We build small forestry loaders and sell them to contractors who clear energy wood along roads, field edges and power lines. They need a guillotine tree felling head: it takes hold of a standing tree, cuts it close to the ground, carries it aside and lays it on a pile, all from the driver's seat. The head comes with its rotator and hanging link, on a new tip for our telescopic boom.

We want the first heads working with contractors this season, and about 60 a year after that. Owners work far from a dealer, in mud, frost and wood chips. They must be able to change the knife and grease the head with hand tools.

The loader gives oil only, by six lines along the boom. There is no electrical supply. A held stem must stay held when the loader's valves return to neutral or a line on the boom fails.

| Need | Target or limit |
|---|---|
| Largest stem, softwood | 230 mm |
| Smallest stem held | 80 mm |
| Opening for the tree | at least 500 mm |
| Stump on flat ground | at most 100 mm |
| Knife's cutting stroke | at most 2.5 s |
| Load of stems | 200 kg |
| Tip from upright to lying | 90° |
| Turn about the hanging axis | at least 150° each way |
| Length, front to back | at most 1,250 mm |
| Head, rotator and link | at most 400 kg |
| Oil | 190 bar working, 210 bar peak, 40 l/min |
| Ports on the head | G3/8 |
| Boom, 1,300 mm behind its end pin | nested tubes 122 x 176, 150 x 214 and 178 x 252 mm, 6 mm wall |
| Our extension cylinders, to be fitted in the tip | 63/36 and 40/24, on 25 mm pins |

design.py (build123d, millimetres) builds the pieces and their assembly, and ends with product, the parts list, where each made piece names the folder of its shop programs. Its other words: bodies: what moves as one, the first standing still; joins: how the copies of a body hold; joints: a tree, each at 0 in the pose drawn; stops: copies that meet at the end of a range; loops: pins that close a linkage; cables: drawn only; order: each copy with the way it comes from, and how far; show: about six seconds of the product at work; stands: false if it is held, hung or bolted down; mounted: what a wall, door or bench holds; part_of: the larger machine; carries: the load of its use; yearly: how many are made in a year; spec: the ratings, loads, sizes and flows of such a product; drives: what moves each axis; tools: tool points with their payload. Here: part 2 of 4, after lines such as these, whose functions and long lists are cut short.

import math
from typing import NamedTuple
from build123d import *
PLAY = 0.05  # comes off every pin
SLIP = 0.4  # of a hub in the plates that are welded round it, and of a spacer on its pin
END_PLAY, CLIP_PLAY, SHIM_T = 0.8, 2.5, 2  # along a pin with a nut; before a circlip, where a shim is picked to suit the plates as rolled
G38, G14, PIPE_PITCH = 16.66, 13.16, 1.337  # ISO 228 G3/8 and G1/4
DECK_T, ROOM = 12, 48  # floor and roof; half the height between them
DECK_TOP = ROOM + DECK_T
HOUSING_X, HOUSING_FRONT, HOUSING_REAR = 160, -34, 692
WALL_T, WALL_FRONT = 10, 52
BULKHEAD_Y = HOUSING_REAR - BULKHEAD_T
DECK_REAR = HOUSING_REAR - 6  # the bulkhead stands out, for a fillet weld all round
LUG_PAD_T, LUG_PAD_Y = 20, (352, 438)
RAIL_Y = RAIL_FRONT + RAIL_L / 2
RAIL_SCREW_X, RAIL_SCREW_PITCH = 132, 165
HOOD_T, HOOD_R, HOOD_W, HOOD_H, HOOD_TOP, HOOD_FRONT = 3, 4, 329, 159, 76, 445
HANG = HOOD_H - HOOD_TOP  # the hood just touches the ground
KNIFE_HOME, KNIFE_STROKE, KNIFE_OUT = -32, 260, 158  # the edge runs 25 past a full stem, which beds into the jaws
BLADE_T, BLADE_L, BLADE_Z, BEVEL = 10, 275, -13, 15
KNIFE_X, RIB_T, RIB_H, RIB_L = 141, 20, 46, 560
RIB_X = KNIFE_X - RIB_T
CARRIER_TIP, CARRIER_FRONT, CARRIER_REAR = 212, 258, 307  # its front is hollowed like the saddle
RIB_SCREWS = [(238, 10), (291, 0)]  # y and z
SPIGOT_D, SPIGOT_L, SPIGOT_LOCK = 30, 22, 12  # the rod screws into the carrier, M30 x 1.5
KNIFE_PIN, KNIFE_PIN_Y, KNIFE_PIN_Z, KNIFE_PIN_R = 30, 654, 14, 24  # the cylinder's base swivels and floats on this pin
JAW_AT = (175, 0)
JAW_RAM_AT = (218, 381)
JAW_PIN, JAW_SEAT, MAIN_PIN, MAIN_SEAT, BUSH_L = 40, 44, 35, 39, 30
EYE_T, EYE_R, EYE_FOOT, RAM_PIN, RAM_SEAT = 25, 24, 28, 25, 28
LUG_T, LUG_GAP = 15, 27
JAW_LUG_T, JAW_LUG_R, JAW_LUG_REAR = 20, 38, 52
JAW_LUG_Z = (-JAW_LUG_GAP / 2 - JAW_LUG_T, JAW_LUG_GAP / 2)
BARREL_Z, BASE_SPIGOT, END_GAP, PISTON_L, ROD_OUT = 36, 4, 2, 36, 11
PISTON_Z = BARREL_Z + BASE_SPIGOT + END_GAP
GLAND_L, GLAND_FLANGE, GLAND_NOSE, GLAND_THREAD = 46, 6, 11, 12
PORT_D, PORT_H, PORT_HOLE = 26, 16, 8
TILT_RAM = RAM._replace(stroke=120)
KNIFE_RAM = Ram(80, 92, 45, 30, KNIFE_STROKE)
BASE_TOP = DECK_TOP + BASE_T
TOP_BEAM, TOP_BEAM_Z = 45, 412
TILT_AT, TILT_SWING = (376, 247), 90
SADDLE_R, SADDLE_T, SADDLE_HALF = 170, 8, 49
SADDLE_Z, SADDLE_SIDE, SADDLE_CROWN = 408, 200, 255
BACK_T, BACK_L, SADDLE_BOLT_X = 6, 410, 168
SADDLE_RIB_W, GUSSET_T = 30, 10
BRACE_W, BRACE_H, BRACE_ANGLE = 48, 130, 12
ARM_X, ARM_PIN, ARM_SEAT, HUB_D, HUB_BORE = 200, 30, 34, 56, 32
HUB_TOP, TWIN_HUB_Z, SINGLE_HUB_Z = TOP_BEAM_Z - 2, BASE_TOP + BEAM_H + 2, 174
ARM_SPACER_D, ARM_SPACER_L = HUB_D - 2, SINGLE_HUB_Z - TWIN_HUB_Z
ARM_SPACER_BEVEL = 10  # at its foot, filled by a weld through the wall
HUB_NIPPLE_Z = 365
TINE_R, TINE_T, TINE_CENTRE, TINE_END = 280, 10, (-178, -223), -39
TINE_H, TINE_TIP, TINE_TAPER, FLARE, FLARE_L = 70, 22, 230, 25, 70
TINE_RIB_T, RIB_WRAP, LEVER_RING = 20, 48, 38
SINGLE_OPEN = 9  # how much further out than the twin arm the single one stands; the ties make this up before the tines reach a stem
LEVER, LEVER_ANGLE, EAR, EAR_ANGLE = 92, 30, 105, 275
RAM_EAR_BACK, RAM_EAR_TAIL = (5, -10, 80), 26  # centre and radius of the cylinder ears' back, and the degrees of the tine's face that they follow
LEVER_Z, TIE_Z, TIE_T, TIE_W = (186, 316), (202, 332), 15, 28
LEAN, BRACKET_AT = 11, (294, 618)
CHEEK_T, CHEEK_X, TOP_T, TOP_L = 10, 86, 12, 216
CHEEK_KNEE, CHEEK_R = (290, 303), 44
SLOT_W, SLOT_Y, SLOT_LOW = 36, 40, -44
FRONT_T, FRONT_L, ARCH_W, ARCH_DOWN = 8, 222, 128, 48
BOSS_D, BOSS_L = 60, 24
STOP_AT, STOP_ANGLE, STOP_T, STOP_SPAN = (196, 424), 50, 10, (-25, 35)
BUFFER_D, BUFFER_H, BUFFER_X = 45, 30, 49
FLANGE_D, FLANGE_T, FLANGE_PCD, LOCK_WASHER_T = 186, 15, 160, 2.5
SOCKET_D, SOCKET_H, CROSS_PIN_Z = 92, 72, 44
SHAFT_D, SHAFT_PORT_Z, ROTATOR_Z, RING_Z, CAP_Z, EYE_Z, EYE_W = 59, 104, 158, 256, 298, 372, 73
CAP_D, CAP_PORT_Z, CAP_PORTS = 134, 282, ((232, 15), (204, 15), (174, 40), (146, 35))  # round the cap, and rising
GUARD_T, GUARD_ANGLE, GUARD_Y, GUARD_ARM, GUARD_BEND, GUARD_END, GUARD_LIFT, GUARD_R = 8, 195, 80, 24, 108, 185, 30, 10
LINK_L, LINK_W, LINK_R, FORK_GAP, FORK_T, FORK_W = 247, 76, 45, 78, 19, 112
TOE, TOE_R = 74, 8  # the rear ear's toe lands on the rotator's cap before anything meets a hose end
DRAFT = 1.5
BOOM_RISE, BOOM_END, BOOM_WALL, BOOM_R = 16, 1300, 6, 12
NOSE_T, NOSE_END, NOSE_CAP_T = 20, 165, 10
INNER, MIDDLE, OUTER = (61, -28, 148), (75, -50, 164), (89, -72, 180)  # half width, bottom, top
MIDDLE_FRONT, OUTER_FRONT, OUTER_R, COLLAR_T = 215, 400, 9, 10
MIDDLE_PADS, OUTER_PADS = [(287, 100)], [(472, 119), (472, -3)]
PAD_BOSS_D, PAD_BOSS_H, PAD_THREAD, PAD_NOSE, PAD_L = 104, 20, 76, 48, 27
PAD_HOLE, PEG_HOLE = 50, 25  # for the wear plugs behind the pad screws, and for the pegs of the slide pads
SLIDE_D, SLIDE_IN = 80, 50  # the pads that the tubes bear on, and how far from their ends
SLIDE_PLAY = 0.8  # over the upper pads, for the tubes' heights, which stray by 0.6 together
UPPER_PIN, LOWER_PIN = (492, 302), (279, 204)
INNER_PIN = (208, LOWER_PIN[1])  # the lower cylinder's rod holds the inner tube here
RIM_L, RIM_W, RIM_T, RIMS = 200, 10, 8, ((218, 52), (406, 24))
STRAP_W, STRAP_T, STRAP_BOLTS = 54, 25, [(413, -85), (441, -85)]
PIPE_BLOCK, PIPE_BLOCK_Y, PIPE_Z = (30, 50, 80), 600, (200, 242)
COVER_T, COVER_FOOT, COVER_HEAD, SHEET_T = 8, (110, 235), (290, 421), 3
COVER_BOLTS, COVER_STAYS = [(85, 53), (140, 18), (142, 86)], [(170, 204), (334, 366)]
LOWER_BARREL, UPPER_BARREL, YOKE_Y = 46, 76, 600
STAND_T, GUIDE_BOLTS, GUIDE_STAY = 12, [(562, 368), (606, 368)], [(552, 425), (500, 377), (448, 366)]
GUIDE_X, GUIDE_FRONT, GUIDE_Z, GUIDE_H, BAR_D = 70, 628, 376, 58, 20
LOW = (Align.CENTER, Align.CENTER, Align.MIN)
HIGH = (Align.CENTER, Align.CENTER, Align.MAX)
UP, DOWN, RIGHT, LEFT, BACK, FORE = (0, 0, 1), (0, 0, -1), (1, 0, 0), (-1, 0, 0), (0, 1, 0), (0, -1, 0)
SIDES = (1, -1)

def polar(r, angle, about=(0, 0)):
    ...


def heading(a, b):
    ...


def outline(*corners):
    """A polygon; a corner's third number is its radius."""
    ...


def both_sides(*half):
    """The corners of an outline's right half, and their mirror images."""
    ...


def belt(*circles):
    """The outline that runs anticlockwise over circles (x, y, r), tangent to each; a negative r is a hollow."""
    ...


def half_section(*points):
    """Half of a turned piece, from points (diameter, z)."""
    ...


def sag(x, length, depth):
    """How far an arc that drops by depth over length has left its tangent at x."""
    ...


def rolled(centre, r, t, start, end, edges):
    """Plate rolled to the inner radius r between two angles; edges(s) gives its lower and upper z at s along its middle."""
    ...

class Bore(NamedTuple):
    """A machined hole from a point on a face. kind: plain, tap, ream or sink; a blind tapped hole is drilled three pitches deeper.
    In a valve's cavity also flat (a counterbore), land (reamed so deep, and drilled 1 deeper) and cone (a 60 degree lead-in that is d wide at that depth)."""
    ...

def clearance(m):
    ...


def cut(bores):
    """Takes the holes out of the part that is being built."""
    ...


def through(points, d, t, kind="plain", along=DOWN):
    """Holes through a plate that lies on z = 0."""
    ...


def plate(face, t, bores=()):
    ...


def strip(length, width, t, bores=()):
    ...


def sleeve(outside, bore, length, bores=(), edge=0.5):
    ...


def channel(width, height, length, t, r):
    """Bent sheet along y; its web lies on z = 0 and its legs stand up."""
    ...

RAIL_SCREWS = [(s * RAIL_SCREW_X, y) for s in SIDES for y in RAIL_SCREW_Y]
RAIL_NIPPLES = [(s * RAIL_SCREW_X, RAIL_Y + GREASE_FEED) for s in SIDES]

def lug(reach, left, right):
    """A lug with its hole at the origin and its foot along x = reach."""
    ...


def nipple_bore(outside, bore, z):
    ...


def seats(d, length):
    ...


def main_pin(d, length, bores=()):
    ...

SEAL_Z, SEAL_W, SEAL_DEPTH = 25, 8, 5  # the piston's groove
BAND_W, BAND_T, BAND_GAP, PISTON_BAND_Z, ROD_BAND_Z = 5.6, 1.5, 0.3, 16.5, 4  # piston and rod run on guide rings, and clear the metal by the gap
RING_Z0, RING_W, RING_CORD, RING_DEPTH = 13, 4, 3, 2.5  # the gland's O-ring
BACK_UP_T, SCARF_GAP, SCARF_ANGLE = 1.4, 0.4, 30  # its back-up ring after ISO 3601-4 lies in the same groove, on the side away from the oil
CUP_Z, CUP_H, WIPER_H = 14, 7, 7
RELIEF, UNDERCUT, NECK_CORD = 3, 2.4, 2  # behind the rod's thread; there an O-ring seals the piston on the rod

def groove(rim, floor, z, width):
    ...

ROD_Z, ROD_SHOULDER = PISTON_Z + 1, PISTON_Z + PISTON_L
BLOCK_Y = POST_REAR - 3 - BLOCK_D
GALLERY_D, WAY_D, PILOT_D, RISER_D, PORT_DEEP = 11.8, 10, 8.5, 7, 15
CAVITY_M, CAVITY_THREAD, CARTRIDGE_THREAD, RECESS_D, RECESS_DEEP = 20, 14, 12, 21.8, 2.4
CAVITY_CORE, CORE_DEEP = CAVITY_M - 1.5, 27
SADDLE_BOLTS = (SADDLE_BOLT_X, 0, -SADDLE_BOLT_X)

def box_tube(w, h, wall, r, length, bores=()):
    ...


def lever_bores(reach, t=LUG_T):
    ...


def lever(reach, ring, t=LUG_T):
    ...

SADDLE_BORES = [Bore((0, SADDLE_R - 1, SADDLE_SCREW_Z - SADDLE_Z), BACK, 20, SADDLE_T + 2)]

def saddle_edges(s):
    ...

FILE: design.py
def make_saddle():
    with BuildPart() as part:
        add(rolled((0, 0), SADDLE_R, SADDLE_T, 90 - SADDLE_HALF, 90 + SADDLE_HALF, saddle_edges))
        cut(SADDLE_BORES)
    return part.part


def make_saddle_rib():
    return plate(outline((0, 0), (SADDLE_RIB_W, 0, 3), (SADDLE_RIB_W, SADDLE_SIDE - 28, 16), (SADDLE_T, SADDLE_SIDE, 3), (0, SADDLE_SIDE)), SADDLE_T)


def make_saddle_gusset():
    r, edge = SADDLE_R + SADDLE_T, 90 - SADDLE_HALF
    with BuildPart() as part:
        with BuildSketch():
            with BuildLine():
                root, corner = polar(r, 72), polar(SADDLE_R + SADDLE_RIB_W - 4, edge)
                ThreePointArc(root, polar(r, 60), polar(r, edge))
                Polyline(polar(r, edge), corner, (corner[0], r), (root[0], r), root)
            make_face()
        extrude(amount=GUSSET_T)
    return part.part


def make_saddle_brace():  # stands on the top beam, against a stem that leans back
    return plate(outline((0, 0), (BRACE_W, 0), (BRACE_W, 20, 20), (10, BRACE_H, 4), (0, BRACE_H)), GUSSET_T)


def make_saddle_back():
    with BuildPart() as part:
        with BuildSketch():
            RectangleRounded(BACK_L, TOP_BEAM, 3)
            with Locations(*[(x, 0) for x in SADDLE_BOLTS]):
                Circle(clearance(10) / 2, mode=Mode.SUBTRACT)
        extrude(amount=BACK_T)
    return part.part


# ---------------------------------------------------------------- holding arms
TINE_START = heading(TINE_CENTRE, (0, 0)) - math.degrees(math.asin(HUB_D / 2 / math.hypot(*TINE_CENTRE)))
TINE_L = math.radians(TINE_START - TINE_END) * (TINE_R + TINE_T / 2)


def tine_edges(s):
    half = TINE_H / 2 - sag(s - TINE_L + TINE_TAPER, TINE_TAPER, (TINE_H - TINE_TIP) / 2)
    return -half, half + sag(FLARE_L - s, FLARE_L, FLARE)


def tine_flat():
    """The face before it is rolled."""
    low, high = (lambda s: (s, tine_edges(s)[0])), (lambda s: (s, tine_edges(s)[1]))
    waist = TINE_L - TINE_TAPER
    with BuildSketch() as flat:
        with BuildLine():
            Polyline(high(0), low(0), low(waist))
            ThreePointArc(low(waist), low(waist + TINE_TAPER / 2), low(TINE_L))
            Line(low(TINE_L), high(TINE_L))
            ThreePointArc(high(TINE_L), high(waist + TINE_TAPER / 2), high(waist))
            Line(high(waist), high(FLARE_L))
            ThreePointArc(high(FLARE_L), high(FLARE_L / 2), high(0))
        make_face()
    return flat.face()


def make_right_tine_face():
    return rolled(TINE_CENTRE, TINE_R, TINE_T, TINE_START, TINE_END, tine_edges)


def make_left_tine_face():
    with BuildPart() as part:
        add(mirror(make_right_tine_face(), Plane.YZ))
    return part.part


def make_tine_rib():  # wraps half the hub; the other half stays free for the cylinder's barrel
    back = TINE_R + TINE_T
    with BuildPart() as part:
        with BuildSketch():
            with BuildLine():
                tip, belly, root = polar(back + 12, TINE_END, TINE_CENTRE), (166, -200), polar(RIB_WRAP, 45)
                nose = ThreePointArc(tip, (130, -345), belly)
                TangentArc(belly, root, tangent=nose % 1)
                wrap = CenterArc((0, 0), RIB_WRAP, 45, 75)
                Polyline(wrap @ 1, polar(HUB_D / 2 - 1, 160), TINE_CENTRE, tip)
            make_face()
            with Locations(TINE_CENTRE):
                Circle(back, mode=Mode.SUBTRACT)
            Circle(HUB_D / 2, mode=Mode.SUBTRACT)
        extrude(amount=TINE_RIB_T)
    return part.part


def hub_bores(foot):
    return [nipple_bore(HUB_D, HUB_BORE, HUB_NIPPLE_Z - foot), *seats(ARM_SEAT, HUB_TOP - foot)]


def make_twin_arm_hub():
    return sleeve(HUB_D, HUB_BORE, HUB_TOP - TWIN_HUB_Z, hub_bores(TWIN_HUB_Z))


def make_single_arm_hub():
    return sleeve(HUB_D, HUB_BORE, HUB_TOP - SINGLE_HUB_Z, hub_bores(SINGLE_HUB_Z))


ARM_SPACER_BORES = through([(0, 0)], ARM_PIN, ARM_SPACER_L, "ream")


def arm_spacer_blank():
    with BuildPart() as part:
        Cylinder(ARM_SPACER_D / 2, ARM_SPACER_L, align=LOW)
        chamfer(part.edges().group_by(Axis.Z)[0], ARM_SPACER_BEVEL)
        Hole((ARM_PIN - 1) / 2)
        chamfer(part.edges().group_by(Axis.Z)[-1], 0.5)
    return part.part


def make_arm_spacer():  # welded on the front beam and reamed with it, so that it holds the pin right under the single arm's hub
    with BuildPart() as part:
        add(arm_spacer_blank())
        cut(ARM_SPACER_BORES)
    return part.part


def make_arm_lever():
    return lever(LEVER, LEVER_RING)


TIE_EAR_BORES = through([polar(EAR, EAR_ANGLE)], RAM_PIN, LUG_T, "ream")


def make_tie_ear():  # rings the hub; the tine's face stands in its slot, and is welded there on both sides
    with BuildSketch() as slot:
        with Locations(TINE_CENTRE):
            Circle(TINE_R + TINE_T + 2 * SLIP)
            Circle(TINE_R, mode=Mode.SUBTRACT)
        split(bisect_by=Plane.YZ)
    with BuildPart() as part:
        with BuildSketch():
            add(belt((0, 0, RIB_WRAP - 6), (*polar(EAR, EAR_ANGLE), EYE_R)))
            Circle((HUB_D + SLIP) / 2, mode=Mode.SUBTRACT)
            add(slot.sketch, mode=Mode.SUBTRACT)
        extrude(amount=LUG_T)
        cut(TIE_EAR_BORES)
    return part.part


def make_cylinder_ear():  # bears the pin right beside the eye, is swept back to clear the barrel, and runs on behind the hub as a rib of the tine's root
    centre = polar(math.hypot(*TINE_CENTRE), 180 - heading((0, 0), TINE_CENTRE) - SINGLE_OPEN - LEVER_ANGLE)
    tail = polar(TINE_R + TINE_T, 90 + RAM_EAR_TAIL, centre)
    with BuildSketch() as face:
        with Locations(centre):
            Circle(TINE_R + TINE_T)
        split(bisect_by=Plane.YZ, keep=Keep.BOTTOM)
    with BuildPart() as part:
        with BuildSketch():
            add(belt((LEVER, 0, EYE_R), RAM_EAR_BACK, (*tail, 8), (0, -12, 0), (28, -5, 4), (47, -6, -10)))
            Circle((HUB_D + SLIP) / 2, mode=Mode.SUBTRACT)
            add(face.sketch, mode=Mode.SUBTRACT)
        extrude(amount=LUG_T)
        cut(lever_bores(LEVER))
    return part.part


LEVER_PIN, EAR_PIN = polar(LEVER, LEVER_ANGLE, (-ARM_X, 0)), polar(EAR, EAR_ANGLE, (ARM_X, 0))
TIE_L = math.dist(LEVER_PIN, EAR_PIN)
TIE_BORES = through([(0, 0), (TIE_L, 0)], RAM_SEAT, TIE_T, "ream")


def make_tie_link():
    r, y = 60, TIE_W / 2 + 60
    return plate(belt((0, 0, EYE_R), (48, -y, -r), (TIE_L - 48, -y, -r), (TIE_L, 0, EYE_R), (TIE_L - 48, y, -r), (48, y, -r)), TIE_T, TIE_BORES)


ARM_PIN_L, POCKET = TOP_BEAM_Z + TOP_BEAM - BASE_TOP - 2, 4


def pocket(d, z):
    """Takes the set screw's tip."""
    return [Bore((d / 2, 0, z), LEFT, 10.5, POCKET, blind=True)]


ARM_PIN_BORES = pocket(ARM_PIN, ARM_PIN_L - TOP_BEAM / 2) + [Bore((0, 0, ARM_PIN_L), DOWN, 8, 14, "tap", True)]  # the thread takes a puller


def make_arm_pin():
    return main_pin(ARM_PIN, ARM_PIN_L, ARM_PIN_BORES)


# ---------------------------------------------------------------- tilt bracket
def on_top(y, z):
    """From the top face's axes to the head's."""
    return polar(z, 90 + LEAN, polar(y, LEAN, BRACKET_AT))


CHEEK_NOSE, TILT_EYE = on_top(-TOP_L / 2, 0), on_top(-SLOT_Y, SLOT_LOW)
FRONT_ANGLE = heading(CHEEK_NOSE, CHEEK_KNEE)
CHEEK_BORES = through([TILT_AT], MAIN_PIN, CHEEK_T, "ream")


def make_cheek():
    knee = polar(50, FRONT_ANGLE + 90, CHEEK_KNEE)
    with BuildPart() as part:
        extrude(belt((*CHEEK_NOSE, 0), (*knee, 50), (*TILT_AT, CHEEK_R), (*on_top(TOP_L / 2 - 6, -6), 6)), amount=CHEEK_T)
        with BuildSketch():
            with Locations(*[on_top(s * SLOT_Y, SLOT_LOW + 6) for s in SIDES]):
                SlotCenterToCenter(12, SLOT_W, rotation=90 + LEAN)
            with Locations((340, 475)):
                Circle(7)
        extrude(amount=CHEEK_T, mode=Mode.SUBTRACT)
        cut(CHEEK_BORES)
    return part.part


FLANGE_BOLTS = [polar(FLANGE_PCD / 2, 30 + 60 * k) for k in range(6)]
TOP_BORES = through(FLANGE_BOLTS, 12, TOP_T, "tap")


def make_top_plate():
    return strip(2 * CHEEK_X, TOP_L, TOP_T, TOP_BORES)


def make_front_plate():
    r = ARCH_W / 2
    return plate(outline(*both_sides((CHEEK_X, 0), (CHEEK_X, FRONT_L), (r, FRONT_L, 4), (r, ARCH_DOWN, r - 0.5))), FRONT_T)


def on_front(s):
    return polar(s, FRONT_ANGLE, CHEEK_NOSE)


def make_horn():
    upper, lower = (polar(s, -STOP_ANGLE, STOP_AT) for s in STOP_SPAN)
    return plate(outline((*polar(-6, -STOP_ANGLE, upper), 4), (*polar(10, -STOP_ANGLE, lower), 8), on_front(FRONT_L + 6), on_front(108)), CHEEK_T)


STOP_BORES = through([(s * BUFFER_X, 0) for s in SIDES], 8, STOP_T, "tap")


def make_stop_plate():
    x = CHEEK_X - CHEEK_T
    return plate(outline(*both_sides((x, STOP_SPAN[0]), (x, STOP_SPAN[1]))), STOP_T, STOP_BORES)


def make_tilt_eye_lug():
    return lug(-SLOT_LOW - TOP_T, 44, -28)


BOSS_BORES = [Bore((BOSS_D / 2, 0, BOSS_L / 2), LEFT, 10, (BOSS_D - MAIN_PIN) / 2 + 2, "tap"), *through([(0, 0)], MAIN_PIN, BOSS_L, "ream")]


def make_tilt_boss():
    return sleeve(BOSS_D, MAIN_PIN - 1, BOSS_L, BOSS_BORES, 1)


TILT_PIN_L = 2 * (CHEEK_X + CHEEK_T + BOSS_L + 2)
TILT_PIN_BORES = pocket(MAIN_PIN, BOSS_L / 2 + 2) + pocket(MAIN_PIN, TILT_PIN_L - BOSS_L / 2 - 2)


def make_tilt_pin():
    return main_pin(MAIN_PIN, TILT_PIN_L, TILT_PIN_BORES)


def make_flange():
    with BuildPart() as part:
        Cylinder(FLANGE_D / 2, FLANGE_T, align=LOW)
        Hole((SOCKET_D + SLIP) / 2)
        with Locations(*FLANGE_BOLTS):
            Hole(clearance(12) / 2)
    return part.part


SOCKET_BORES = [Bore((SOCKET_D / 2, 0, CROSS_PIN_Z), LEFT, RAM_PIN, SOCKET_D, "ream")]


def make_shaft_socket():  # for a rotator shaft of 59 with a 25 cross pin
    with BuildPart() as part:
        add(sleeve(SOCKET_D, SHAFT_D + 0.2, SOCKET_H, edge=2))
        cut(SOCKET_BORES)
    return part.part


# ---------------------------------------------------------------- link and its pins
FLATS = {RAM_PIN: 32, ARM_PIN: 36}  # of a nutted pin's head, for the spanner


def stop_screw_off(d):
    """From a pin's middle to the screw whose head lies against a flat, and keeps the pin from turning."""
    return FLATS[d] / 2 + 7


LINK_BORES = [
    Bore((LINK_W / 2, 0, LINK_L), LEFT, ARM_SEAT, LINK_W, "ream"),
    Bore((0, -FORK_GAP / 2 - FORK_T, 0), BACK, RAM_PIN, FORK_GAP + 2 * FORK_T, "ream"),
    Bore((0, LINK_R, LINK_L), FORE, 8, LINK_R - ARM_SEAT / 2 + 1, "tap", pitch=1),
    Bore((0, -FORK_GAP / 2 - FORK_T, stop_screw_off(RAM_PIN)), BACK, 8, 12, "tap", True),
]


def link_casting():
    gap, out = FORK_GAP / 2, FORK_GAP / 2 + FORK_T
    side = outline(*both_sides((gap, 72, 30), (gap, -60), (out, -60), (out, 104, 150), (LINK_R, 176, 150), (LINK_R, LINK_L + LINK_R, LINK_R - 1)))
    front = outline(*both_sides((24, -38, 24), (FORK_W / 2, 40, 60), (FORK_W / 2, 108, 60), (LINK_W / 2, 168, 60), (LINK_W / 2, LINK_L + 60)))
    toes = belt((-TOE, 0, TOE_R), (-10, -24, 0), (FORK_W / 2 + 2, 14, 5), (FORK_W / 2 - 8, 60, 0), (8 - FORK_W / 2, 60, 0))
    with BuildPart() as outlines:
        extrude(Plane.XZ * front, amount=out + 1, both=True)
        extrude(Plane.XZ * toes, amount=out + 1, dir=BACK)
    with BuildPart() as part:
        extrude(Plane.YZ * side, amount=TOE + TOE_R + 1, both=True, taper=DRAFT)
        add(outlines.part, mode=Mode.INTERSECT)
    return part.part


def make_hanging_link():
    with BuildPart() as part:
        add(link_casting())
        cut(LINK_BORES)
    return part.part


NUT_M, NUT_COLLAR, NUT_RELIEF, NUT_THREAD, NUT_PIN_RIM, NUT_PIN_HEAD = 20, 2.5, 4, 32, 13, 7


def nut_pin_blank(d, grip):
    """A headed pin with a threaded end; the washer seats on its shoulder, so that nothing is squeezed."""
    head, end = d + NUT_PIN_RIM, -grip - END_PLAY
    neck, tip = end - NUT_COLLAR, end - NUT_THREAD
    with BuildPart() as part:
        revolve(half_section((0, tip), (NUT_M - 4, tip), (NUT_M, tip + 2), *groove(NUT_M, NUT_M - 4, neck - NUT_RELIEF, NUT_RELIEF), (NUT_M, end),
                             (d - 1, end), (d - PLAY, end + 1), (d - PLAY, 0), (head, 0), (head, NUT_PIN_HEAD - 2), (head - 4, NUT_PIN_HEAD), (0, NUT_PIN_HEAD)), Axis.Z)
    return part.part


def nut_pin(d, grip, bores=()):
    with BuildPart() as part:
        add(nut_pin_blank(d, grip))
        with Locations(*[(0, s * (FLATS[d] + d) / 2, 0) for s in SIDES]):
            Box(2 * d, d, NUT_PIN_HEAD, align=LOW, mode=Mode.SUBTRACT)
        cut(bores)
    return part.part


FORK_GRIP = FORK_GAP + 2 * FORK_T
LINK_PIN_BORES = [  # grease goes from the nipple to the room between the bushes
    Bore((0, 0, NUT_PIN_HEAD), DOWN, 8, 8, "tap", True, 1), Bore((0, 0, NUT_PIN_HEAD), DOWN, 6, NUT_PIN_HEAD + FORK_GRIP / 2 + 2, blind=True),
    Bore((RAM_PIN / 2, 0, -FORK_GRIP / 2), LEFT, 3, RAM_PIN / 2),
]


def make_boom_pin():
    return nut_pin(ARM_PIN, 2 * INNER[0])


def make_link_pin():
    return nut_pin(RAM_PIN, FORK_GRIP, LINK_PIN_BORES)


def make_cross_pin():
    return nut_pin(RAM_PIN, SOCKET_D)


GUARD_ALLOWANCE = math.radians(GUARD_LIFT) * (GUARD_R + 0.43 * GUARD_T)


def guard_flat():
    out, inner = GUARD_Y + GUARD_ARM / 2, GUARD_Y - GUARD_ARM / 2
    half = [(-14, inner, 6), (-14, out, 6), (GUARD_END, out, 60), (GUARD_END, -out, 60), (-14, -out, 6), (-14, -inner, 6), (GUARD_END - 34, -inner, 30), (GUARD_END - 34, inner, 30)]
    with BuildSketch() as flat:
        add(outline(*half))
        with Locations((0, GUARD_Y), (0, -GUARD_Y)):
            Circle(clearance(10) / 2, mode=Mode.SUBTRACT)
    return flat.face()


def make_hose_guard():
    flat, axis = plate(guard_flat(), GUARD_T), Axis((GUARD_BEND, 0, GUARD_T + GUARD_R), FORE)
    foot = flat.split(Plane.YZ.offset(GUARD_BEND), Keep.BOTTOM)
    loop = flat.split(Plane.YZ.offset(GUARD_BEND + GUARD_ALLOWANCE), Keep.TOP)
    with BuildPart() as part:
        add(foot)
        revolve(part.faces().filter_by(Axis.X).group_by(Axis.X)[-1], axis, GUARD_LIFT)
        add(loop.translate((-GUARD_ALLOWANCE, 0, 0)).rotate(axis, GUARD_LIFT))
    return part.part


# ---------------------------------------------------------------- boom tip; the rest of the crane is left off
NOSE_BORES = through([(0, 0)], ARM_PIN, NOSE_T, "ream") + through(COVER_BOLTS, 10, NOSE_T, "tap") + [Bore((0, stop_screw_off(ARM_PIN), 0), UP, 8, 12, "tap", True)]
BRIDGE_AT = (70, 60, 112)  # y, and z from and to


def make_nose_lug():
    y, low, high = BRIDGE_AT
    return plate(belt((0, 0, 48), (104, -96, -80), (NOSE_END, INNER[1], 0), (NOSE_END, high + 8, 0), (y + 6, high, 8), (y - 32, low + 18, -28)), NOSE_T, NOSE_BORES)


def make_nose_bridge():
    return strip(2 * (INNER[0] - NOSE_T), BRIDGE_AT[2] - BRIDGE_AT[1], NOSE_CAP_T)


def make_nose_cap():
    x, low, high = INNER
    return plate(outline(*both_sides((x, low), (x, high, BOOM_R))), NOSE_CAP_T)


def peg_bore(size, side, along):
    """For a slide pad, in a tube's top wall (side 1) or its bottom wall (-1)."""
    return Bore((0, -side * (size[2] - size[1]) / 2, along), (0, side, 0), PEG_HOLE, BOOM_WALL)


def rear_pegs(size, along):
    """For the slide pads on top and at the sides of a tube's rear end."""
    return [peg_bore(size, 1, along), *[Bore((s * size[0], 0, along), (-s, 0, 0), PEG_HOLE, BOOM_WALL) for s in SIDES]]


INNER_FRONT = NOSE_END + NOSE_CAP_T
INNER_BORES = rear_pegs(INNER, BOOM_END - INNER_FRONT - SLIDE_IN)


def make_inner_lug():
    return lug(INNER_PIN[1] - INNER[2], MIDDLE_FRONT - 12 - INNER_PIN[0], NOSE_END - INNER_PIN[0])


def make_inner_boom():
    x, low, high = INNER
    return box_tube(2 * x, high - low, BOOM_WALL, BOOM_R, BOOM_END - INNER_FRONT, INNER_BORES)

MIDDLE_BORES = [
    *[Bore((s * MIDDLE[0], (MIDDLE[1] + MIDDLE[2]) / 2 - z, y - MIDDLE_FRONT), (-s, 0, 0), PAD_HOLE, BOOM_WALL) for s in SIDES for y, z in MIDDLE_PADS],
    peg_bore(MIDDLE, -1, SLIDE_IN), *rear_pegs(MIDDLE, BOOM_END - MIDDLE_FRONT - SLIDE_IN),
]


def make_middle_boom():
    x, low, high = MIDDLE
    return box_tube(2 * x, high - low, BOOM_WALL, BOOM_R, BOOM_END - MIDDLE_FRONT, MIDDLE_BORES)


OUTER_H = (OUTER[2] - OUTER[1]) / 2


def outer_bores(up):
    """up is 1 for the bottom half, whose legs stand up."""
    y, z = OUTER_PADS[up]
    legs = [Bore((s * OUTER[0], y - OUTER_FRONT, abs(z - OUTER[2 - up])), (-s, 0, 0), PAD_HOLE, BOOM_WALL) for s in SIDES]
    return legs + through([(0, SLIDE_IN)], PEG_HOLE, BOOM_WALL) if up else legs


def outer_half(up):
    with BuildPart() as part:
        add(channel(2 * OUTER[0], OUTER_H, BOOM_END - OUTER_FRONT, BOOM_WALL, OUTER_R))
        cut(outer_bores(up))
    return part.part


def make_outer_boom_top():
    return outer_half(0)


def make_outer_boom_bottom():
    return outer_half(1)


def slide_pad(t):
    peg = PEG_HOLE - 0.4
    with BuildPart() as part:
        revolve(half_section((0, -5), (peg - 2, -5), (peg, -4), (peg, 0), (SLIDE_D, 0), (SLIDE_D, t - 2), (SLIDE_D - 4, t), (0, t)), Axis.Z)
    return part.part


def make_lower_slide_pad():
    return slide_pad(INNER[1] - MIDDLE[1] - BOOM_WALL)


def make_upper_slide_pad():
    return slide_pad(MIDDLE[2] - BOOM_WALL - INNER[2] - SLIDE_PLAY)


def make_side_slide_pad():
    return slide_pad(MIDDLE[0] - BOOM_WALL - INNER[0] - 0.1)


PLUG_L = MIDDLE[0] + COLLAR_T + PAD_BOSS_H - 1 - PAD_L - INNER[0]


def make_wear_plug():  # a pad screw sets it against the sliding tube
    with BuildPart() as part:
        Cylinder((PAD_HOLE - 0.4) / 2, PLUG_L, align=LOW)
        chamfer(part.edges().filter_by(GeomType.CIRCLE), 1)
    return part.part


def collar(corners, pads, holes, d):
    with BuildPart() as part:
        extrude(outline(*corners), amount=COLLAR_T)
        with Locations(*pads):
            Hole(PAD_HOLE / 2)
        with Locations(*holes):
            Hole(d / 2)
    return part.part


def make_collar_rim():
    return strip(RIM_W, RIM_L, RIM_T)


def make_middle_collar():
    corners = [(MIDDLE_FRONT - 4, MIDDLE[1], 4), (366, MIDDLE[1], 4), (384, 60, 40), (380, 190, 40), (440, 262, 40), (540, 266, 36), (536, 345, 36), (362, 347, 80), (MIDDLE_FRONT - 4, 200, 20)]
    return collar(corners, MIDDLE_PADS, (UPPER_PIN, LOWER_PIN), RAM_PIN + SLIP)


def make_outer_collar():
    low, tab = OUTER[1] - 8, OUTER[1] - STRAP_T - 2
    corners = [(394, tab, 6), (456, tab, 10), (464, low, 6), (556, low, 8), (575, 188, 8), (490, 193, 8), (484, 257, 6), (442, 260, 8), (388, 186, 12), (400, 60, 60)]
    return collar(corners, OUTER_PADS, STRAP_BOLTS, clearance(10))


STRAP_Y = OUTER_FRONT + STRAP_W / 2
STRAP_BORES = [Bore((s * OUTER[0], y - STRAP_Y, z - OUTER[1] + STRAP_T), (-s, 0, 0), 10, 18, "tap", True) for s in SIDES for y, z in STRAP_BOLTS]


def make_boom_strap():
    return strip(2 * OUTER[0], STRAP_W, STRAP_T, STRAP_BORES)


def make_pad_boss():
    with BuildPart() as part:
        Cylinder(PAD_BOSS_D / 2, PAD_BOSS_H, align=LOW)
        chamfer(part.edges().sort_by(Axis.Z)[-1], 5)
        Hole(PAD_THREAD / 2)
    return part.part


PAD_HEAD, GRIP_D, GRIP_BAR, GRIP_DEEP = 17, 58, 12, 6


def pad_recesses():
    with BuildSketch() as recess:
        Circle(GRIP_D / 2)
        Rectangle(GRIP_BAR, GRIP_D, mode=Mode.SUBTRACT)
        fillet(recess.vertices().filter_by(lambda v: abs(v.X) < GRIP_BAR), 5)
    return recess.sketch


def make_pad_screw():
    with BuildPart() as part:
        revolve(half_section((0, -PAD_L), (PAD_NOSE - 2, -PAD_L), (PAD_NOSE, 1 - PAD_L), (PAD_NOSE, -PAD_HEAD), (PAD_THREAD - 3, -PAD_HEAD), (PAD_THREAD, 1.5 - PAD_HEAD), (PAD_THREAD, -1.5), (PAD_THREAD - 3, 0), (0, 0)), Axis.Z)
        extrude(pad_recesses(), amount=-GRIP_DEEP, mode=Mode.SUBTRACT)  # leaves a bar for the key
    return part.part


COLLAR_GRIP = 2 * (MIDDLE[0] + COLLAR_T)


def make_extension_pin():
    return nut_pin(RAM_PIN, COLLAR_GRIP)


def make_trunnion_pin():
    return nut_pin(RAM_PIN, COLLAR_T)


def cheek_plate(corners, t, bolts):
    with BuildPart() as part:
        extrude(outline(*corners), amount=t)
        with Locations(*bolts):
            Hole(clearance(10) / 2)
    return part.part


def make_cover_side():
    corners = [(64, 66, 20), (76, 30, 16), (146, -4, 14), (168, 10, 14), (170, 142, 60), (200, 201, 60), (381, 383, 12), (384, 418, 16), (335, 431, 40), COVER_HEAD, COVER_FOOT]
    return cheek_plate(corners, COVER_T, COVER_BOLTS + COVER_STAYS)


COVER_L = math.dist(COVER_FOOT, COVER_HEAD)


def make_cover_front():
    return strip(2 * (INNER[0] + COVER_T), COVER_L, SHEET_T)


def stay_bores(length):
    return [Bore((0, 0, 0), UP, 10, 18, "tap", True), Bore((0, 0, length), DOWN, 10, 18, "tap", True)]


def hose_bar(length, bores):
    with BuildPart() as part:
        Cylinder(BAR_D / 2, length, align=LOW)
        chamfer(part.edges().filter_by(GeomType.CIRCLE), 0.5)
        cut(bores)
    return part.part


def make_cover_bar():
    return hose_bar(2 * INNER[0], stay_bores(2 * INNER[0]))


def make_guide_bar():
    return hose_bar(2 * GUIDE_X, stay_bores(2 * GUIDE_X))


STAND_BORES = through(GUIDE_BOLTS, 10, STAND_T, "tap")


def make_cylinder_stand():
    return plate(outline((545, OUTER[2]), (656, OUTER[2]), (659, 246, 8), (622, 262, 10), (622, 384, 10), (546, 384, 10), (560, 277, 40)), STAND_T, STAND_BORES)


def make_cylinder_yoke():  # holds the crane's two barrels between the stands
    x, top = GUIDE_X - STAND_T, UPPER_PIN[1] + UPPER_BARREL / 2 + 12
    with BuildPart() as part:
        with BuildSketch():
            add(outline(*both_sides((x, OUTER[2]), (x, top))))
            with Locations((0, UPPER_PIN[1])):
                Circle((UPPER_BARREL + SLIP) / 2, mode=Mode.SUBTRACT)
            with Locations((0, OUTER[2])):
                SlotCenterToCenter(2 * (LOWER_PIN[1] - OUTER[2]), LOWER_BARREL + SLIP, rotation=90, mode=Mode.SUBTRACT)
        extrude(amount=COLLAR_T)
    return part.part


PIPE_BORES = [Bore((PIPE_BLOCK[2] / 2 + z - sum(PIPE_Z) / 2, PIPE_BLOCK[1], PIPE_BLOCK[0] / 2), FORE, G38, PORT_DEEP, "tap", True, PIPE_PITCH) for z in PIPE_Z]


def make_pipe_block():  # the oil's way on to the crane's cylinders is left off
    t, length, height = PIPE_BLOCK
    with BuildPart() as part:
        Box(height, length, t, align=Align.MIN)
        cut(PIPE_BORES)
    return part.part


def make_guide_side():
    corners = [(424, 352, 10), (626, 352, 14), (650, GUIDE_Z, 6), (650, GUIDE_Z + GUIDE_H - 6, 6), (590, 456, 30), (510, 458, 20), (472, 424, 20)]
    return cheek_plate(corners, COVER_T, GUIDE_BOLTS + GUIDE_STAY)


def make_hose_guide():
    return channel(2 * GUIDE_X, GUIDE_H, BOOM_END - GUIDE_FRONT, SHEET_T, HOOD_R)


GUIDE_LIP = (482, 428), (516, 452)


def make_guide_lip():
    return strip(2 * GUIDE_X, round(math.dist(*GUIDE_LIP)), SHEET_T)


# ---------------------------------------------------------------- bought parts
def hexagon(across, z0, z1):
    with BuildSketch(Plane.XY.offset(z0)) as flats:
        RegularPolygon(across / 2, 6, major_radius=False)
    return Solid.extrude(flats.face(), (0, 0, z1 - z0))


def crowned(across, z0, z1):
    """A hexagon with its corners turned off at the top."""
    corner = across / math.cos(math.radians(30))
    return hexagon(across, z0, z1) & Solid.revolve(half_section((0, z0), (corner + 1, z0), (corner + 1, z1 - 0.12 * across), (across - 0.5, z1), (0, z1)), 360, Axis.Z)


ACROSS = {8: 13, 10: 16, 12: 18, 20: 30}


def shank(m, length):
    return half_section((0, -length), (m - 1.2, -length), (m, 0.6 - length), (m, 0), (0, 0))


def make_hex_bolt(m, length):  # ISO 4017
    with BuildPart() as part:
        revolve(shank(m, length), Axis.Z)
        add(crowned(ACROSS[m], 0, {8: 5.3, 10: 6.4, 12: 7.5}[m]))
    return part.part


def make_countersunk_screw(m, length):  # ISO 10642
    with BuildPart() as part:
        revolve(shank(m, length), Axis.Z)
        Cone(m / 2, 1.12 * m, 0.62 * m, align=HIGH)
        add(hexagon(m // 2 + 1 + m // 12, -0.44 * m, 0), mode=Mode.SUBTRACT)
    return part.part


def make_button_screw(m, length):  # ISO 7380
    with BuildPart() as part:
        revolve(shank(m, length), Axis.Z)
        revolve(half_section((0, 0), (1.75 * m, 0), (1.75 * m, 0.08 * m), (1.4 * m, 0.33 * m), (0.75 * m, 0.55 * m), (0, 0.55 * m)), Axis.Z)
        add(hexagon(m // 2 + 1, 0.2 * m, m), mode=Mode.SUBTRACT)
    return part.part


def make_cap_screw(m, length):  # ISO 4762
    with BuildPart() as part:
        revolve(shank(m, length), Axis.Z)
        Cylinder(ACROSS[m] / 2, m, align=LOW)
        chamfer(part.edges().sort_by(Axis.Z)[-1], 0.1 * m)
        add(hexagon(0.75 * m, 0.5 * m, m), mode=Mode.SUBTRACT)
    return part.part


def make_set_screw(m, length):  # ISO 4026
    with BuildPart() as part:
        revolve(shank(m, length), Axis.Z)
        add(hexagon(m / 2, -0.5 * m, 0), mode=Mode.SUBTRACT)
    return part.part


def make_lock_nut():  # ISO 7040 M20
    with BuildPart() as part:
        add(crowned(ACROSS[NUT_M], 0, 18))
        Cylinder(14, 24, align=LOW)
        Hole(NUT_M / 2)
    return part.part


def make_ring(bore, outside, height):
    with BuildPart() as part:
        Cylinder(outside / 2, height, align=LOW)
        Hole(bore / 2)
    return part.part


def make_bush(bore, outside, length):
    return sleeve(outside, bore, length, edge=0.4)


def make_external_circlip_ring(clip):
    inner = clip.groove / 2  # it sits on the groove's floor
    across = clip.gap / 2 + clip.wide / 2  # from the middle to a plier hole
    with BuildPart() as ring:
        with BuildSketch() as flat:
            with Locations((0, 0.2 * clip.back)):
                Circle(inner + 0.8 * clip.back)  # off centre: the ring thins towards its lugs
            with Locations((-across, -0.6 * inner), (across, -0.6 * inner)):
                Rectangle(clip.wide, inner + clip.lug, align=(Align.CENTER, Align.MAX))
            Circle(inner + clip.lug, mode=Mode.INTERSECT)
            Circle(inner, mode=Mode.SUBTRACT)
            Rectangle(clip.gap, inner + 2 * clip.lug, align=(Align.CENTER, Align.MAX), mode=Mode.SUBTRACT)
            fillet(flat.vertices(), 0.15 * clip.back)
            down = math.sqrt((inner + clip.lug - clip.hole) ** 2 - across**2)
            with Locations((-across, -down), (across, -down)):
                Circle(clip.hole / 2, mode=Mode.SUBTRACT)  # for the pliers
        extrude(amount=clip.t)
    return ring.part


GREASE_NIPPLE_D = 8  # thread, major diameter
GREASE_NIPPLE_DEEP = 5.5  # length of the thread
GREASE_NIPPLE_AF = 9  # hexagon, across flats
GREASE_NIPPLE_BODY = 3  # height of the hexagon
GREASE_NIPPLE_ANGLE = 0  # the head's lean from the thread's axis
GREASE_NIPPLE_Z = 3  # height at which the head's axis leaves the thread's
GREASE_NIPPLE_OUT = 0  # along the head's axis to its foot
GREASE_NIPPLE_HEAD = 6.5  # diameter of the head's bead, which the coupler grips


def make_grease_nipple_nipple():
    lean = math.radians(GREASE_NIPPLE_ANGLE)
    along = (math.sin(lean), 0, math.cos(lean))
    with BuildPart() as nipple:
        Cylinder(GREASE_NIPPLE_D / 2, GREASE_NIPPLE_DEEP, align=(Align.CENTER, Align.CENTER, Align.MAX))
        chamfer(nipple.edges().group_by(Axis.Z)[0], 0.6)
        with BuildSketch():
            RegularPolygon(GREASE_NIPPLE_AF / 2, 6, major_radius=False, rotation=30)  # a flat faces +x
        extrude(amount=GREASE_NIPPLE_BODY)
        with BuildSketch(Plane(origin=(0, 0, GREASE_NIPPLE_Z), x_dir=(along[2], 0, -along[0]), z_dir=(0, -1, 0))):  # half the head
            f = GREASE_NIPPLE_OUT
            Polygon((0, 0), (3, 0), (3, f), (2.45, f + 1.4), (2.45, f + 2.8), (GREASE_NIPPLE_HEAD / 2, f + 3.8), (GREASE_NIPPLE_HEAD / 2, f + 4.9), (1.6, f + 7.5), (0, f + 7.5), align=None)
        revolve(axis=Axis((0, 0, GREASE_NIPPLE_Z), along))
        with Locations(Plane(origin=(0, 0, GREASE_NIPPLE_Z), x_dir=(along[2], 0, -along[0]), z_dir=along).offset(GREASE_NIPPLE_OUT + 7.5)):
            Cylinder(1, 1, mode=Mode.SUBTRACT)
            with Locations((0, 0, -0.9)):
                Sphere(0.9)  # the ball that closes it
        with Locations((0, 0, -GREASE_NIPPLE_DEEP)):
            Cylinder(1.25, GREASE_NIPPLE_DEEP + GREASE_NIPPLE_Z, align=(Align.CENTER, Align.CENTER, Align.MIN), mode=Mode.SUBTRACT)
    return nipple.part


def make_o_ring(bore, cord):
    with BuildPart() as part:
        Torus((bore + cord) / 2, cord / 2)
    return part.part


def make_rod_seal(ram):
    d = ram.rod
    with BuildPart() as part:  # a U-cup, lips up
        revolve(half_section((d + 0.6, 0), (d + 9.4, 0), (d + 10.8, 5.7), (d + 8.8, CUP_H), (d + 7, CUP_H), (d + 5, 3.8), (d + 3, CUP_H), (d + 1.2, CUP_H), (d - 0.8, 5.7)), Axis.Z)
    return part.part


def make_wiper(ram):
    d = ram.rod
    with BuildPart() as part:
        revolve(half_section((d + 2, 0), (d + 10, 0), (d + 10, WIPER_H), (d + 4, WIPER_H), (d + 1.5, WIPER_H + 3), (d - PLAY, WIPER_H + 3)), Axis.Z)
    return part.part


def make_piston_seal(ram):
    root, h = ram.bore - 2 * SEAL_DEPTH, SEAL_W - 0.4
    with BuildPart() as part:
        revolve(half_section((root, 0), (ram.bore - 2, 0), (ram.bore + 1.6, 2.5), (ram.bore + 1.6, h - 2.5), (ram.bore - 2, h), (root, h)), Axis.Z)
    return part.part


def make_guide_ring(inside):
    with BuildPart() as part:
        add(make_ring(inside, inside + 2 * BAND_T, BAND_W - 0.2))
        with Locations((inside / 2, 0, 0)):
            Box(4 * BAND_T, 2, BAND_W, align=LOW, mode=Mode.SUBTRACT)  # the slit
    return part.part


def make_back_up_ring(ram):
    with BuildPart() as part:
        add(make_ring(ram.bore - 2 * RING_DEPTH, ram.bore, BACK_UP_T))
        with Locations((ram.bore / 2, 0, BACK_UP_T / 2)):
            Box(4 * RING_DEPTH, 4 * BACK_UP_T, SCARF_GAP, rotation=(SCARF_ANGLE, 0, 0), mode=Mode.SUBTRACT)  # the scarf cut
    return part.part


FITTING_THREAD, ELBOW_Z, ELBOW_REACH, FERRULE_D, HOSE_BORE = 12, 17, 50, 21, 9
REACH = {"Straight fitting": 58, "Long fitting": 112}


def hose_end(reach):
    """Swivel nut and crimped ferrule, along z."""
    with BuildPart() as part:
        Cylinder(8, reach, align=LOW)
        add(hexagon(19, reach - 40, reach - 27))
        with Locations((0, 0, reach)):
            Cylinder(FERRULE_D / 2, 25, align=HIGH)
    return part.part


def make_straight_fitting(reach):
    with BuildPart() as part:
        Cylinder(G38 / 2, FITTING_THREAD, align=HIGH)
        add(hexagon(22, 0, 8))
        add(hose_end(reach))
        Hole(HOSE_BORE / 2)
    return part.part


def make_elbow_fitting():
    outlet = Plane(origin=(0, 0, ELBOW_Z), z_dir=RIGHT, x_dir=BACK)
    with BuildPart() as part:
        Cylinder(G38 / 2, FITTING_THREAD, align=HIGH)
        add(hexagon(22, 0, 6))
        Cylinder(9, ELBOW_Z + 9, align=LOW)
        chamfer(part.edges().sort_by(Axis.Z)[-1], 2)
        with Locations(outlet):
            add(hose_end(ELBOW_REACH))
            Cylinder(HOSE_BORE / 2 - 0.5, ELBOW_REACH, align=LOW, mode=Mode.SUBTRACT)
        with Locations((0, 0, ELBOW_Z + 5)):
            Cylinder(HOSE_BORE / 2, 2 * ELBOW_Z + 5, align=HIGH, mode=Mode.SUBTRACT)
    return part.part


def make_screw_plug():  # DIN 908 G1/4
    with BuildPart() as part:
        revolve(half_section((0, -12), (G14, -12), (G14, 0), (18, 0), (18, 3), (0, 3)), Axis.Z)
        add(hexagon(6, -4, 3), mode=Mode.SUBTRACT)
    return part.part


NECK_D = 13


def make_cartridge(lands):
    """Its seals are drawn as collars, which fill the cavity's recess and lands."""
    seal_z = (-CORE_DEEP - 2, -lands[0][1] - 3)
    collars = [p for (d, _), z in zip(lands, seal_z) for p in groove(NECK_D, d, z - 6, 6)[::-1]]
    head = [(RECESS_D, -RECESS_DEEP + 0.2), (CAVITY_M, -RECESS_DEEP + 0.2), (CAVITY_M, -CARTRIDGE_THREAD), (NECK_D, -CARTRIDGE_THREAD - 3)]
    with BuildPart() as part:
        revolve(half_section((0, 40), (8, 40), (8, 26), (18, 26), (18, 0), (RECESS_D, 0), *head, *collars[:-1], (0, collars[-1][1])), Axis.Z)
        add(hexagon(24, 0, 11))
        add(hexagon(13, 26, 31))  # locks the setting
    return part.part


def make_buffer():
    with BuildPart() as part:
        Cylinder(BUFFER_D / 2, BUFFER_H, align=LOW)
        fillet(part.edges().sort_by(Axis.Z)[-1], 5)
        Cylinder(4, STOP_T, align=HIGH)
    return part.part


SHAFT_FLAT = SHAFT_D / 2 - 3
CAP_MOUTHS = [Plane(origin=(*polar(CAP_D / 2 - 3 - rise / 8, a), CAP_PORT_Z + rise / 8), z_dir=(*polar(1, a), math.tan(math.radians(rise))), x_dir=(*polar(1, a + 90), 0)) for a, rise in CAP_PORTS]
GUARD_BOLTS = [polar(GUARD_Y, GUARD_ANGLE + s * 90) for s in SIDES]


def make_rotator_body():
    with BuildPart() as part:
        revolve(half_section((0, ROTATOR_Z), (150, ROTATOR_Z), (180, ROTATOR_Z + 5), (186, ROTATOR_Z + 9), (186, ROTATOR_Z + 21), (158, ROTATOR_Z + 26), (158, RING_Z - 30), (186, RING_Z - 26), (186, RING_Z - 3),
                             (182, RING_Z), (CAP_D, RING_Z), (CAP_D, CAP_Z - 5), (CAP_D - 10, CAP_Z), (0, CAP_Z)), Axis.Z)
        with Locations((0, 0, ROTATOR_Z + 20)):
            with PolarLocations(82, 12, GUARD_ANGLE):
                Cylinder(9, RING_Z - ROTATOR_Z - 44, align=LOW)  # tie bolts
        with Locations(*[(*polar(GUARD_Y, GUARD_ANGLE + k), RING_Z) for k in (-30, 0, 30, 120, 150, 180, 210, 240)]):
            add(crowned(16, 0, 7))
        extrude(Plane.XZ * belt((0, EYE_Z, 33), (-40, CAP_Z - 1, 0), (40, CAP_Z - 1, 0)), amount=EYE_W / 2, both=True)
        cut([Bore((0, EYE_W / 2, EYE_Z), FORE, RAM_SEAT, EYE_W), Bore((0, 0, ROTATOR_Z), UP, SHAFT_D + 0.1, 100)])
        for mouth in CAP_MOUTHS:
            cut([Bore(mouth.origin, mouth.z_dir, 27, 20), Bore(mouth.origin, -mouth.z_dir, G38, PORT_DEEP + 1)])
        cut([Bore((*at, RING_Z), DOWN, 10, 16) for at in GUARD_BOLTS])
    return part.part


def make_rotator_shaft():
    with BuildPart() as part:
        with Locations((0, 0, 12)):
            Cylinder(SHAFT_D / 2, ROTATOR_Z + 100 - 12.1, align=LOW)
        chamfer(part.edges().sort_by(Axis.Z)[0], 2)
        cut([Bore((SHAFT_D / 2, 0, CROSS_PIN_Z), LEFT, RAM_PIN + 0.1, SHAFT_D)])
        for s in SIDES:
            cut([Bore((s * SHAFT_D / 2, 0, SHAFT_PORT_Z), (-s, 0, 0), 27, 3), Bore((s * SHAFT_FLAT, 0, SHAFT_PORT_Z), (-s, 0, 0), G38, PORT_DEEP + 1)])
    return part.part


def make_upper_extension_cylinder():
    """The crane's own, along y from its rod eye to the boom's cut end."""
    front, end = YOKE_Y - 10 - UPPER_PIN[0], BOOM_END - UPPER_PIN[0]
    with BuildPart() as part:
        Cylinder(21, 2 * MIDDLE[0] - 0.4, rotation=(0, 90, 0))
        with Locations(Plane(origin=(0, 0, 0), z_dir=BACK)):
            Cylinder(18, front, align=LOW)
            with Locations((0, 0, front)):
                Cylinder(UPPER_BARREL / 2, end - front, align=LOW)
        Cylinder((RAM_PIN + 0.1) / 2, 2 * MIDDLE[0], rotation=(0, 90, 0), mode=Mode.SUBTRACT)
    return part.part


TRUNNION_X = MIDDLE[0] - END_PLAY
TRUNNION_BORES = [Bore((s * TRUNNION_X, 0, 0), (-s, 0, 0), NUT_M, NUT_THREAD + 5) for s in SIDES]


def make_lower_extension_cylinder():
    """The crane's own, along y from its trunnion on the middle tube; the barrel's tail slides in the yoke."""
    eye, front, end = INNER_PIN[0] - LOWER_PIN[0], -32, BOOM_END - LOWER_PIN[0]
    with BuildPart() as part:
        Cylinder(19, 2 * TRUNNION_X, rotation=(0, 90, 0))
        with Locations(Plane(origin=(0, front, 0), z_dir=BACK)):
            Cylinder(LOWER_BARREL / 2, end - front, align=LOW)
            Cylinder(LOWER_BARREL / 2 + 6, -2 * front, align=LOW)
            Cylinder(EYE_T / 2 - 0.5, front - eye, align=HIGH)
        with Locations((0, eye, 0)):
            Cylinder(22, EYE_T, rotation=(0, 90, 0))
            Cylinder((RAM_PIN + 0.1) / 2, EYE_T, rotation=(0, 90, 0), mode=Mode.SUBTRACT)
        cut(TRUNNION_BORES)
    return part.part


# ---------------------------------------------------------------- where everything goes
HEAD = Pos(0, 0, HANG)
TOP = HEAD * Pos(0, *BRACKET_AT) * Rot(LEAN, 0, 0)
LINK = TOP * Pos(0, 0, EYE_Z)
BOOM = Pos((LINK * Pos(0, 0, LINK_L)).position) * Rot(BOOM_RISE, 0, 0)
KNIFE = HEAD * Pos(0, KNIFE_HOME - KNIFE_OUT, 0)
BLOCK = HEAD * Pos(0, BLOCK_Y, BASE_TOP)
PLACES = {}


def at(frame, origin, z=UP, x=None):
    """A place in a frame, with the piece's z and x along these."""
    return frame * Plane(origin=origin, z_dir=z, x_dir=x or ((0, 1, 0) if abs(z[0]) > 0.99 else (1, 0, 0) if z[0] == 0 else (0, 0, 1))).location


def upright(frame, x, t, origin=(0, 0), angle=0):
    """A plate drawn in y and z on each side, x from the middle to its inner face."""
    return [at(frame, (x if s > 0 else -x - t, *origin), RIGHT, (0, *polar(1, angle))) for s in SIDES]


def across(frame, origin, angle):
    """A plate that spans the width: its y runs at that angle in the side view."""
    return frame * Pos(0, *origin) * Rot(angle, 0, 0)


def place(piece, body, *places):
    """Adds copies of a piece to a body, and gives their names."""
    known = PLACES.setdefault(piece, [])
    known += [(body, p) for p in places]
    return [f"{piece}-{k + 1}" for k in range(len(known) - len(places), len(known))]


def where(copy):
    piece, _, k = copy.rpartition("-")
    return PLACES[piece][int(k) - 1][1]


def point(frame, *p):
    return list((frame * Pos(*p)).position)


def way(frame, d=UP):
    return [round(v, 6) for v in (frame * Pos(*d)).position - frame.position]


JOINS, ORDER = [], []


def join(kind, first, *others):
    """Joins each of first to each of the others."""
    JOINS.extend([a, b, kind] for a in first for group in others for b in group)


def join_pairs(kind, first, second):
    JOINS.extend([a, b, kind] for a, b in zip(first, second, strict=True))


def put(copies, side=None, travel=60):
    """One step a copy; it comes from that side, or along its own z."""
    return [{"put": [c], "from": list(side) if side else way(where(c)), "travel": travel} for c in copies]


def first(copies):
    return [{"put": copies[:1]}]


def group(name, steps):
    ORDER.append({"group": name, "steps": steps})
    return ["@" + name]


def outward(copies, travel=60):
    """A right and a left copy, each from its own side."""
    return put(copies[::2], RIGHT, travel) + put(copies[1::2], LEFT, travel)


def bushed(hub, piece, body, length):
    """Two bushes in a hub."""
    frame = where(hub[0])
    bushes = place(piece, body, frame * Pos(0, 0, length - BUSH_L - 0.5), at(frame, (0, 0, BUSH_L + 0.5), DOWN))
    join("press", hub, bushes)
    return put(bushes)


def greased(hub, body, bore):
    return put(place("Grease nipple", body, at(where(hub[0]), bore.at, tuple(-v for v in bore.along))), travel=20)


def pinned(piece, body, head, grip, kind=""):
    """A headed pin with its shim and circlip."""
    pin, shim = place(piece, body, head), place((kind + "clip shim").capitalize(), body, at(head, (0, 0, -grip - 0.2), DOWN))
    clip = place((kind + "circlip").capitalize(), body, at(head, (0, 0, -grip - CLIP_PLAY - 0.05), DOWN))
    return put(pin, travel=grip + 15) + put(shim + clip, travel=10)


def nutted(piece, body, head, grip):
    """A headed pin with its washer and lock nut."""
    end = at(head, (0, 0, -grip - END_PLAY), DOWN)
    return put(place(piece, body, head), travel=grip + 45) + put(place("Pin washer", body, end), travel=40) + put(place("Lock nut", body, end * Pos(0, 0, 3)), travel=40)


def fitting(body, mouth, angle=None):
    """A hose end in a port: straight, or an elbow that points at that angle."""
    return place("Straight fitting" if angle is None else "Elbow fitting", body, mouth * Rot(0, 0, angle or 0))


def cylinder(name, ram, frame, out, barrel_body, rod_body, clock=0, elbows=(90, 90), paint="", eyes=("cylinder eye", "Eye bush", EYE_T)):
    """Builds a cylinder aside. Its frame has z along the rod and x along the pins; clock turns the ports, elbows their outlets; eyes gives piece, bush and width."""
    kind = "Knife " if ram is KNIFE_RAM else ""
    named = lambda piece: (kind + piece).capitalize()
    painted = lambda piece: named(paint + piece)
    rod_frame, tube_frame, gland_frame, axis = frame * Pos(0, 0, out), frame * Rot(0, 0, clock), frame * Pos(0, 0, ram.gland_z), way(frame)
    back = [-v for v in axis]
    base, tube = place(painted("cylinder base"), barrel_body, frame), place(painted("cylinder barrel"), barrel_body, tube_frame * Pos(0, 0, BARREL_Z))
    mouths = [at(tube_frame, (ram.tube / 2, 0, z), RIGHT, BACK) for z in ram.ports]
    bosses, rod = place(painted("port boss"), barrel_body, *mouths), place("Tilt piston rod" if ram is TILT_RAM else named("piston rod"), rod_body, rod_frame)
    join("weld", tube, base, bosses)
    shell, stem = first(tube) + put(base, back) + put(bosses), first(rod)
    if ram is not KNIFE_RAM:
        eye_piece, bush_piece, eye_t = eyes
        for body, eye_frame, foot, host, steps, side in ((barrel_body, frame, UP, base, shell, back), (rod_body, rod_frame * Pos(0, 0, ram.closed), DOWN, rod, stem, axis)):
            seat = at(eye_frame, (-eye_t / 2, 0, 0), RIGHT, foot)
            eye, bush = place(painted(eye_piece), body, seat), place(bush_piece, body, seat)
            join("weld", eye, host)
            join("press", eye, bush)
            steps += put(eye, side) + put(bush)
    head, wiper = place(painted("gland"), barrel_body, gland_frame), place(named("wiper"), barrel_body, gland_frame * Pos(0, 0, GLAND_L - WIPER_H))
    rings = place(named("rod seal"), barrel_body, at(gland_frame, (0, 0, CUP_Z + CUP_H + 1), DOWN)) + place(named("gland back-up ring"), barrel_body, gland_frame * Pos(0, 0, RING_Z0 + RING_W))
    rings += place(named("gland ring"), barrel_body, gland_frame * Pos(0, 0, RING_Z0 + RING_W / 2))
    rings += place(named("rod guide ring"), barrel_body, gland_frame * Pos(0, 0, ROD_BAND_Z + 0.1))
    join("press", head, wiper)
    sealed = group(name + " gland", first(head) + put(rings, back) + put(wiper))
    plunger = place(named("piston"), rod_body, rod_frame * Pos(0, 0, PISTON_Z))
    stem += put(sealed, back, ram.stroke + 100)
    stem += put(place(named("piston ring"), rod_body, rod_frame * Pos(0, 0, ROD_SHOULDER - RELIEF / 2)), back)
    stem += put(plunger, back) + put(place(named("piston seal"), rod_body, rod_frame * Pos(0, 0, PISTON_Z + SEAL_Z + 0.2)), back)
    stem += put(place(named("piston guide ring"), rod_body, rod_frame * Pos(0, 0, PISTON_Z + PISTON_BAND_Z + 0.1)), back)
    inside = group(name + " rod", stem)
    ends = [fitting(barrel_body, m * Pos(0, 0, PORT_H), angle)[0] for m, angle in zip(mouths, elbows)]
    return dict(shell=shell + put(inside, axis, ram.stroke + 110), ends=ends, by=tube + rod, frame=frame, axis=axis)


def pinned_cylinder(name, size, base, tip, pins, **options):
    frame = at(HEAD, base, tuple(Vector(tip) - Vector(base)), pins)
    ram = cylinder(name, size, frame, math.dist(base, tip) - size.closed, name + " barrel", name + " rod", **options)
    return ram | dict(unit=group(name + " cylinder", ram["shell"]), tip=point(HEAD, *tip), pins=list(pins))


# Knife housing
floor, roof = place("Floor plate", "frame", HEAD * Pos(0, 0, -DECK_TOP)), place("Roof plate", "frame", HEAD * Pos(0, 0, ROOM))
walls = place("Side wall", "frame", *upright(HEAD, HOUSING_X - WALL_T, WALL_T, ((WALL_FRONT + DECK_REAR) / 2, 0)))
REAR = at(HEAD, (0, BULKHEAD_Y, 0), BACK, LEFT)
bulkhead = place("Bulkhead", "frame", REAR)
jaw_lugs = place("Jaw lug", "frame", *[at(HEAD, (s * JAW_RAM_AT[0], JAW_RAM_AT[1], z + JAW_LUG_T * (s < 0)), (0, 0, s), (-s, 0, 0)) for z in JAW_LUG_Z for s in SIDES])
lug_pads = place("Lug pad", "frame", *upright(HEAD, HOUSING_X, LUG_PAD_T, (sum(LUG_PAD_Y) / 2, 0)))
doublers = place("Ear doubler", "frame", *[at(HEAD, (s * JAW_AT[0], JAW_AT[1], k * DECK_TOP), (0, 0, k), (s, 0, 0)) for k in SIDES for s in SIDES])
join("weld", floor + roof, walls, bulkhead, lug_pads)
join("weld", bulkhead, walls)
join_pairs("weld", lug_pads + jaw_lugs + doublers, walls + lug_pads * 2 + roof * 2 + floor * 2)
housing = first(floor) + outward(walls) + put(bulkhead) + put(roof) + outward(lug_pads) + outward(jaw_lugs) + put(doublers)
rails = place("Guide rail", "frame", *[at(HEAD, (s * RAIL_SCREW_X, RAIL_Y, -k * ROOM), (0, 0, k), (0, -s * k, 0)) for k in SIDES for s in SIDES])
housing += put(rails, FORE, 520)
housing += put(place("Rail screw", "frame", *[at(HEAD, (x, y, k * DECK_TOP), (0, 0, k)) for k in SIDES for x, y in RAIL_SCREWS]), travel=30)
housing += put(place("Grease nipple", "frame", *[at(HEAD, (x, y, k * DECK_TOP), (0, 0, k)) for k in SIDES for x, y in RAIL_NIPPLES]), travel=20)

# Knife and its cylinder
knife_ram = cylinder("knife", KNIFE_RAM, at(HEAD, (0, KNIFE_PIN_Y + KNIFE_PIN_Z, 0), FORE, RIGHT), KNIFE_OUT, "frame", "knife", elbows=(90, -42))
carrier = place("Knife carrier", "knife", KNIFE)
rod_lock = place("Rod set screw", "knife", at(KNIFE, (0, CARRIER_REAR - SPIGOT_LOCK, -RIB_H / 2), DOWN))
rib_places = upright(KNIFE, RIB_X, RIB_T)
knife = knife_ram["shell"] + put(knife_ram["ends"], travel=14) + put(carrier, FORE) + put(rod_lock, travel=15)
knife += outward(place("Right knife rib", "knife", rib_places[0]) + place("Left knife rib", "knife", rib_places[1]))

knife += put(place("Rib screw", "knife", *[at(KNIFE, (s * KNIFE_X, y, z), (s, 0, 0)) for s in SIDES for y, z in RIB_SCREWS]), travel=45)
knife += put(place("Blade", "knife", KNIFE * Pos(0, 0, BLADE_Z)), FORE, 300)
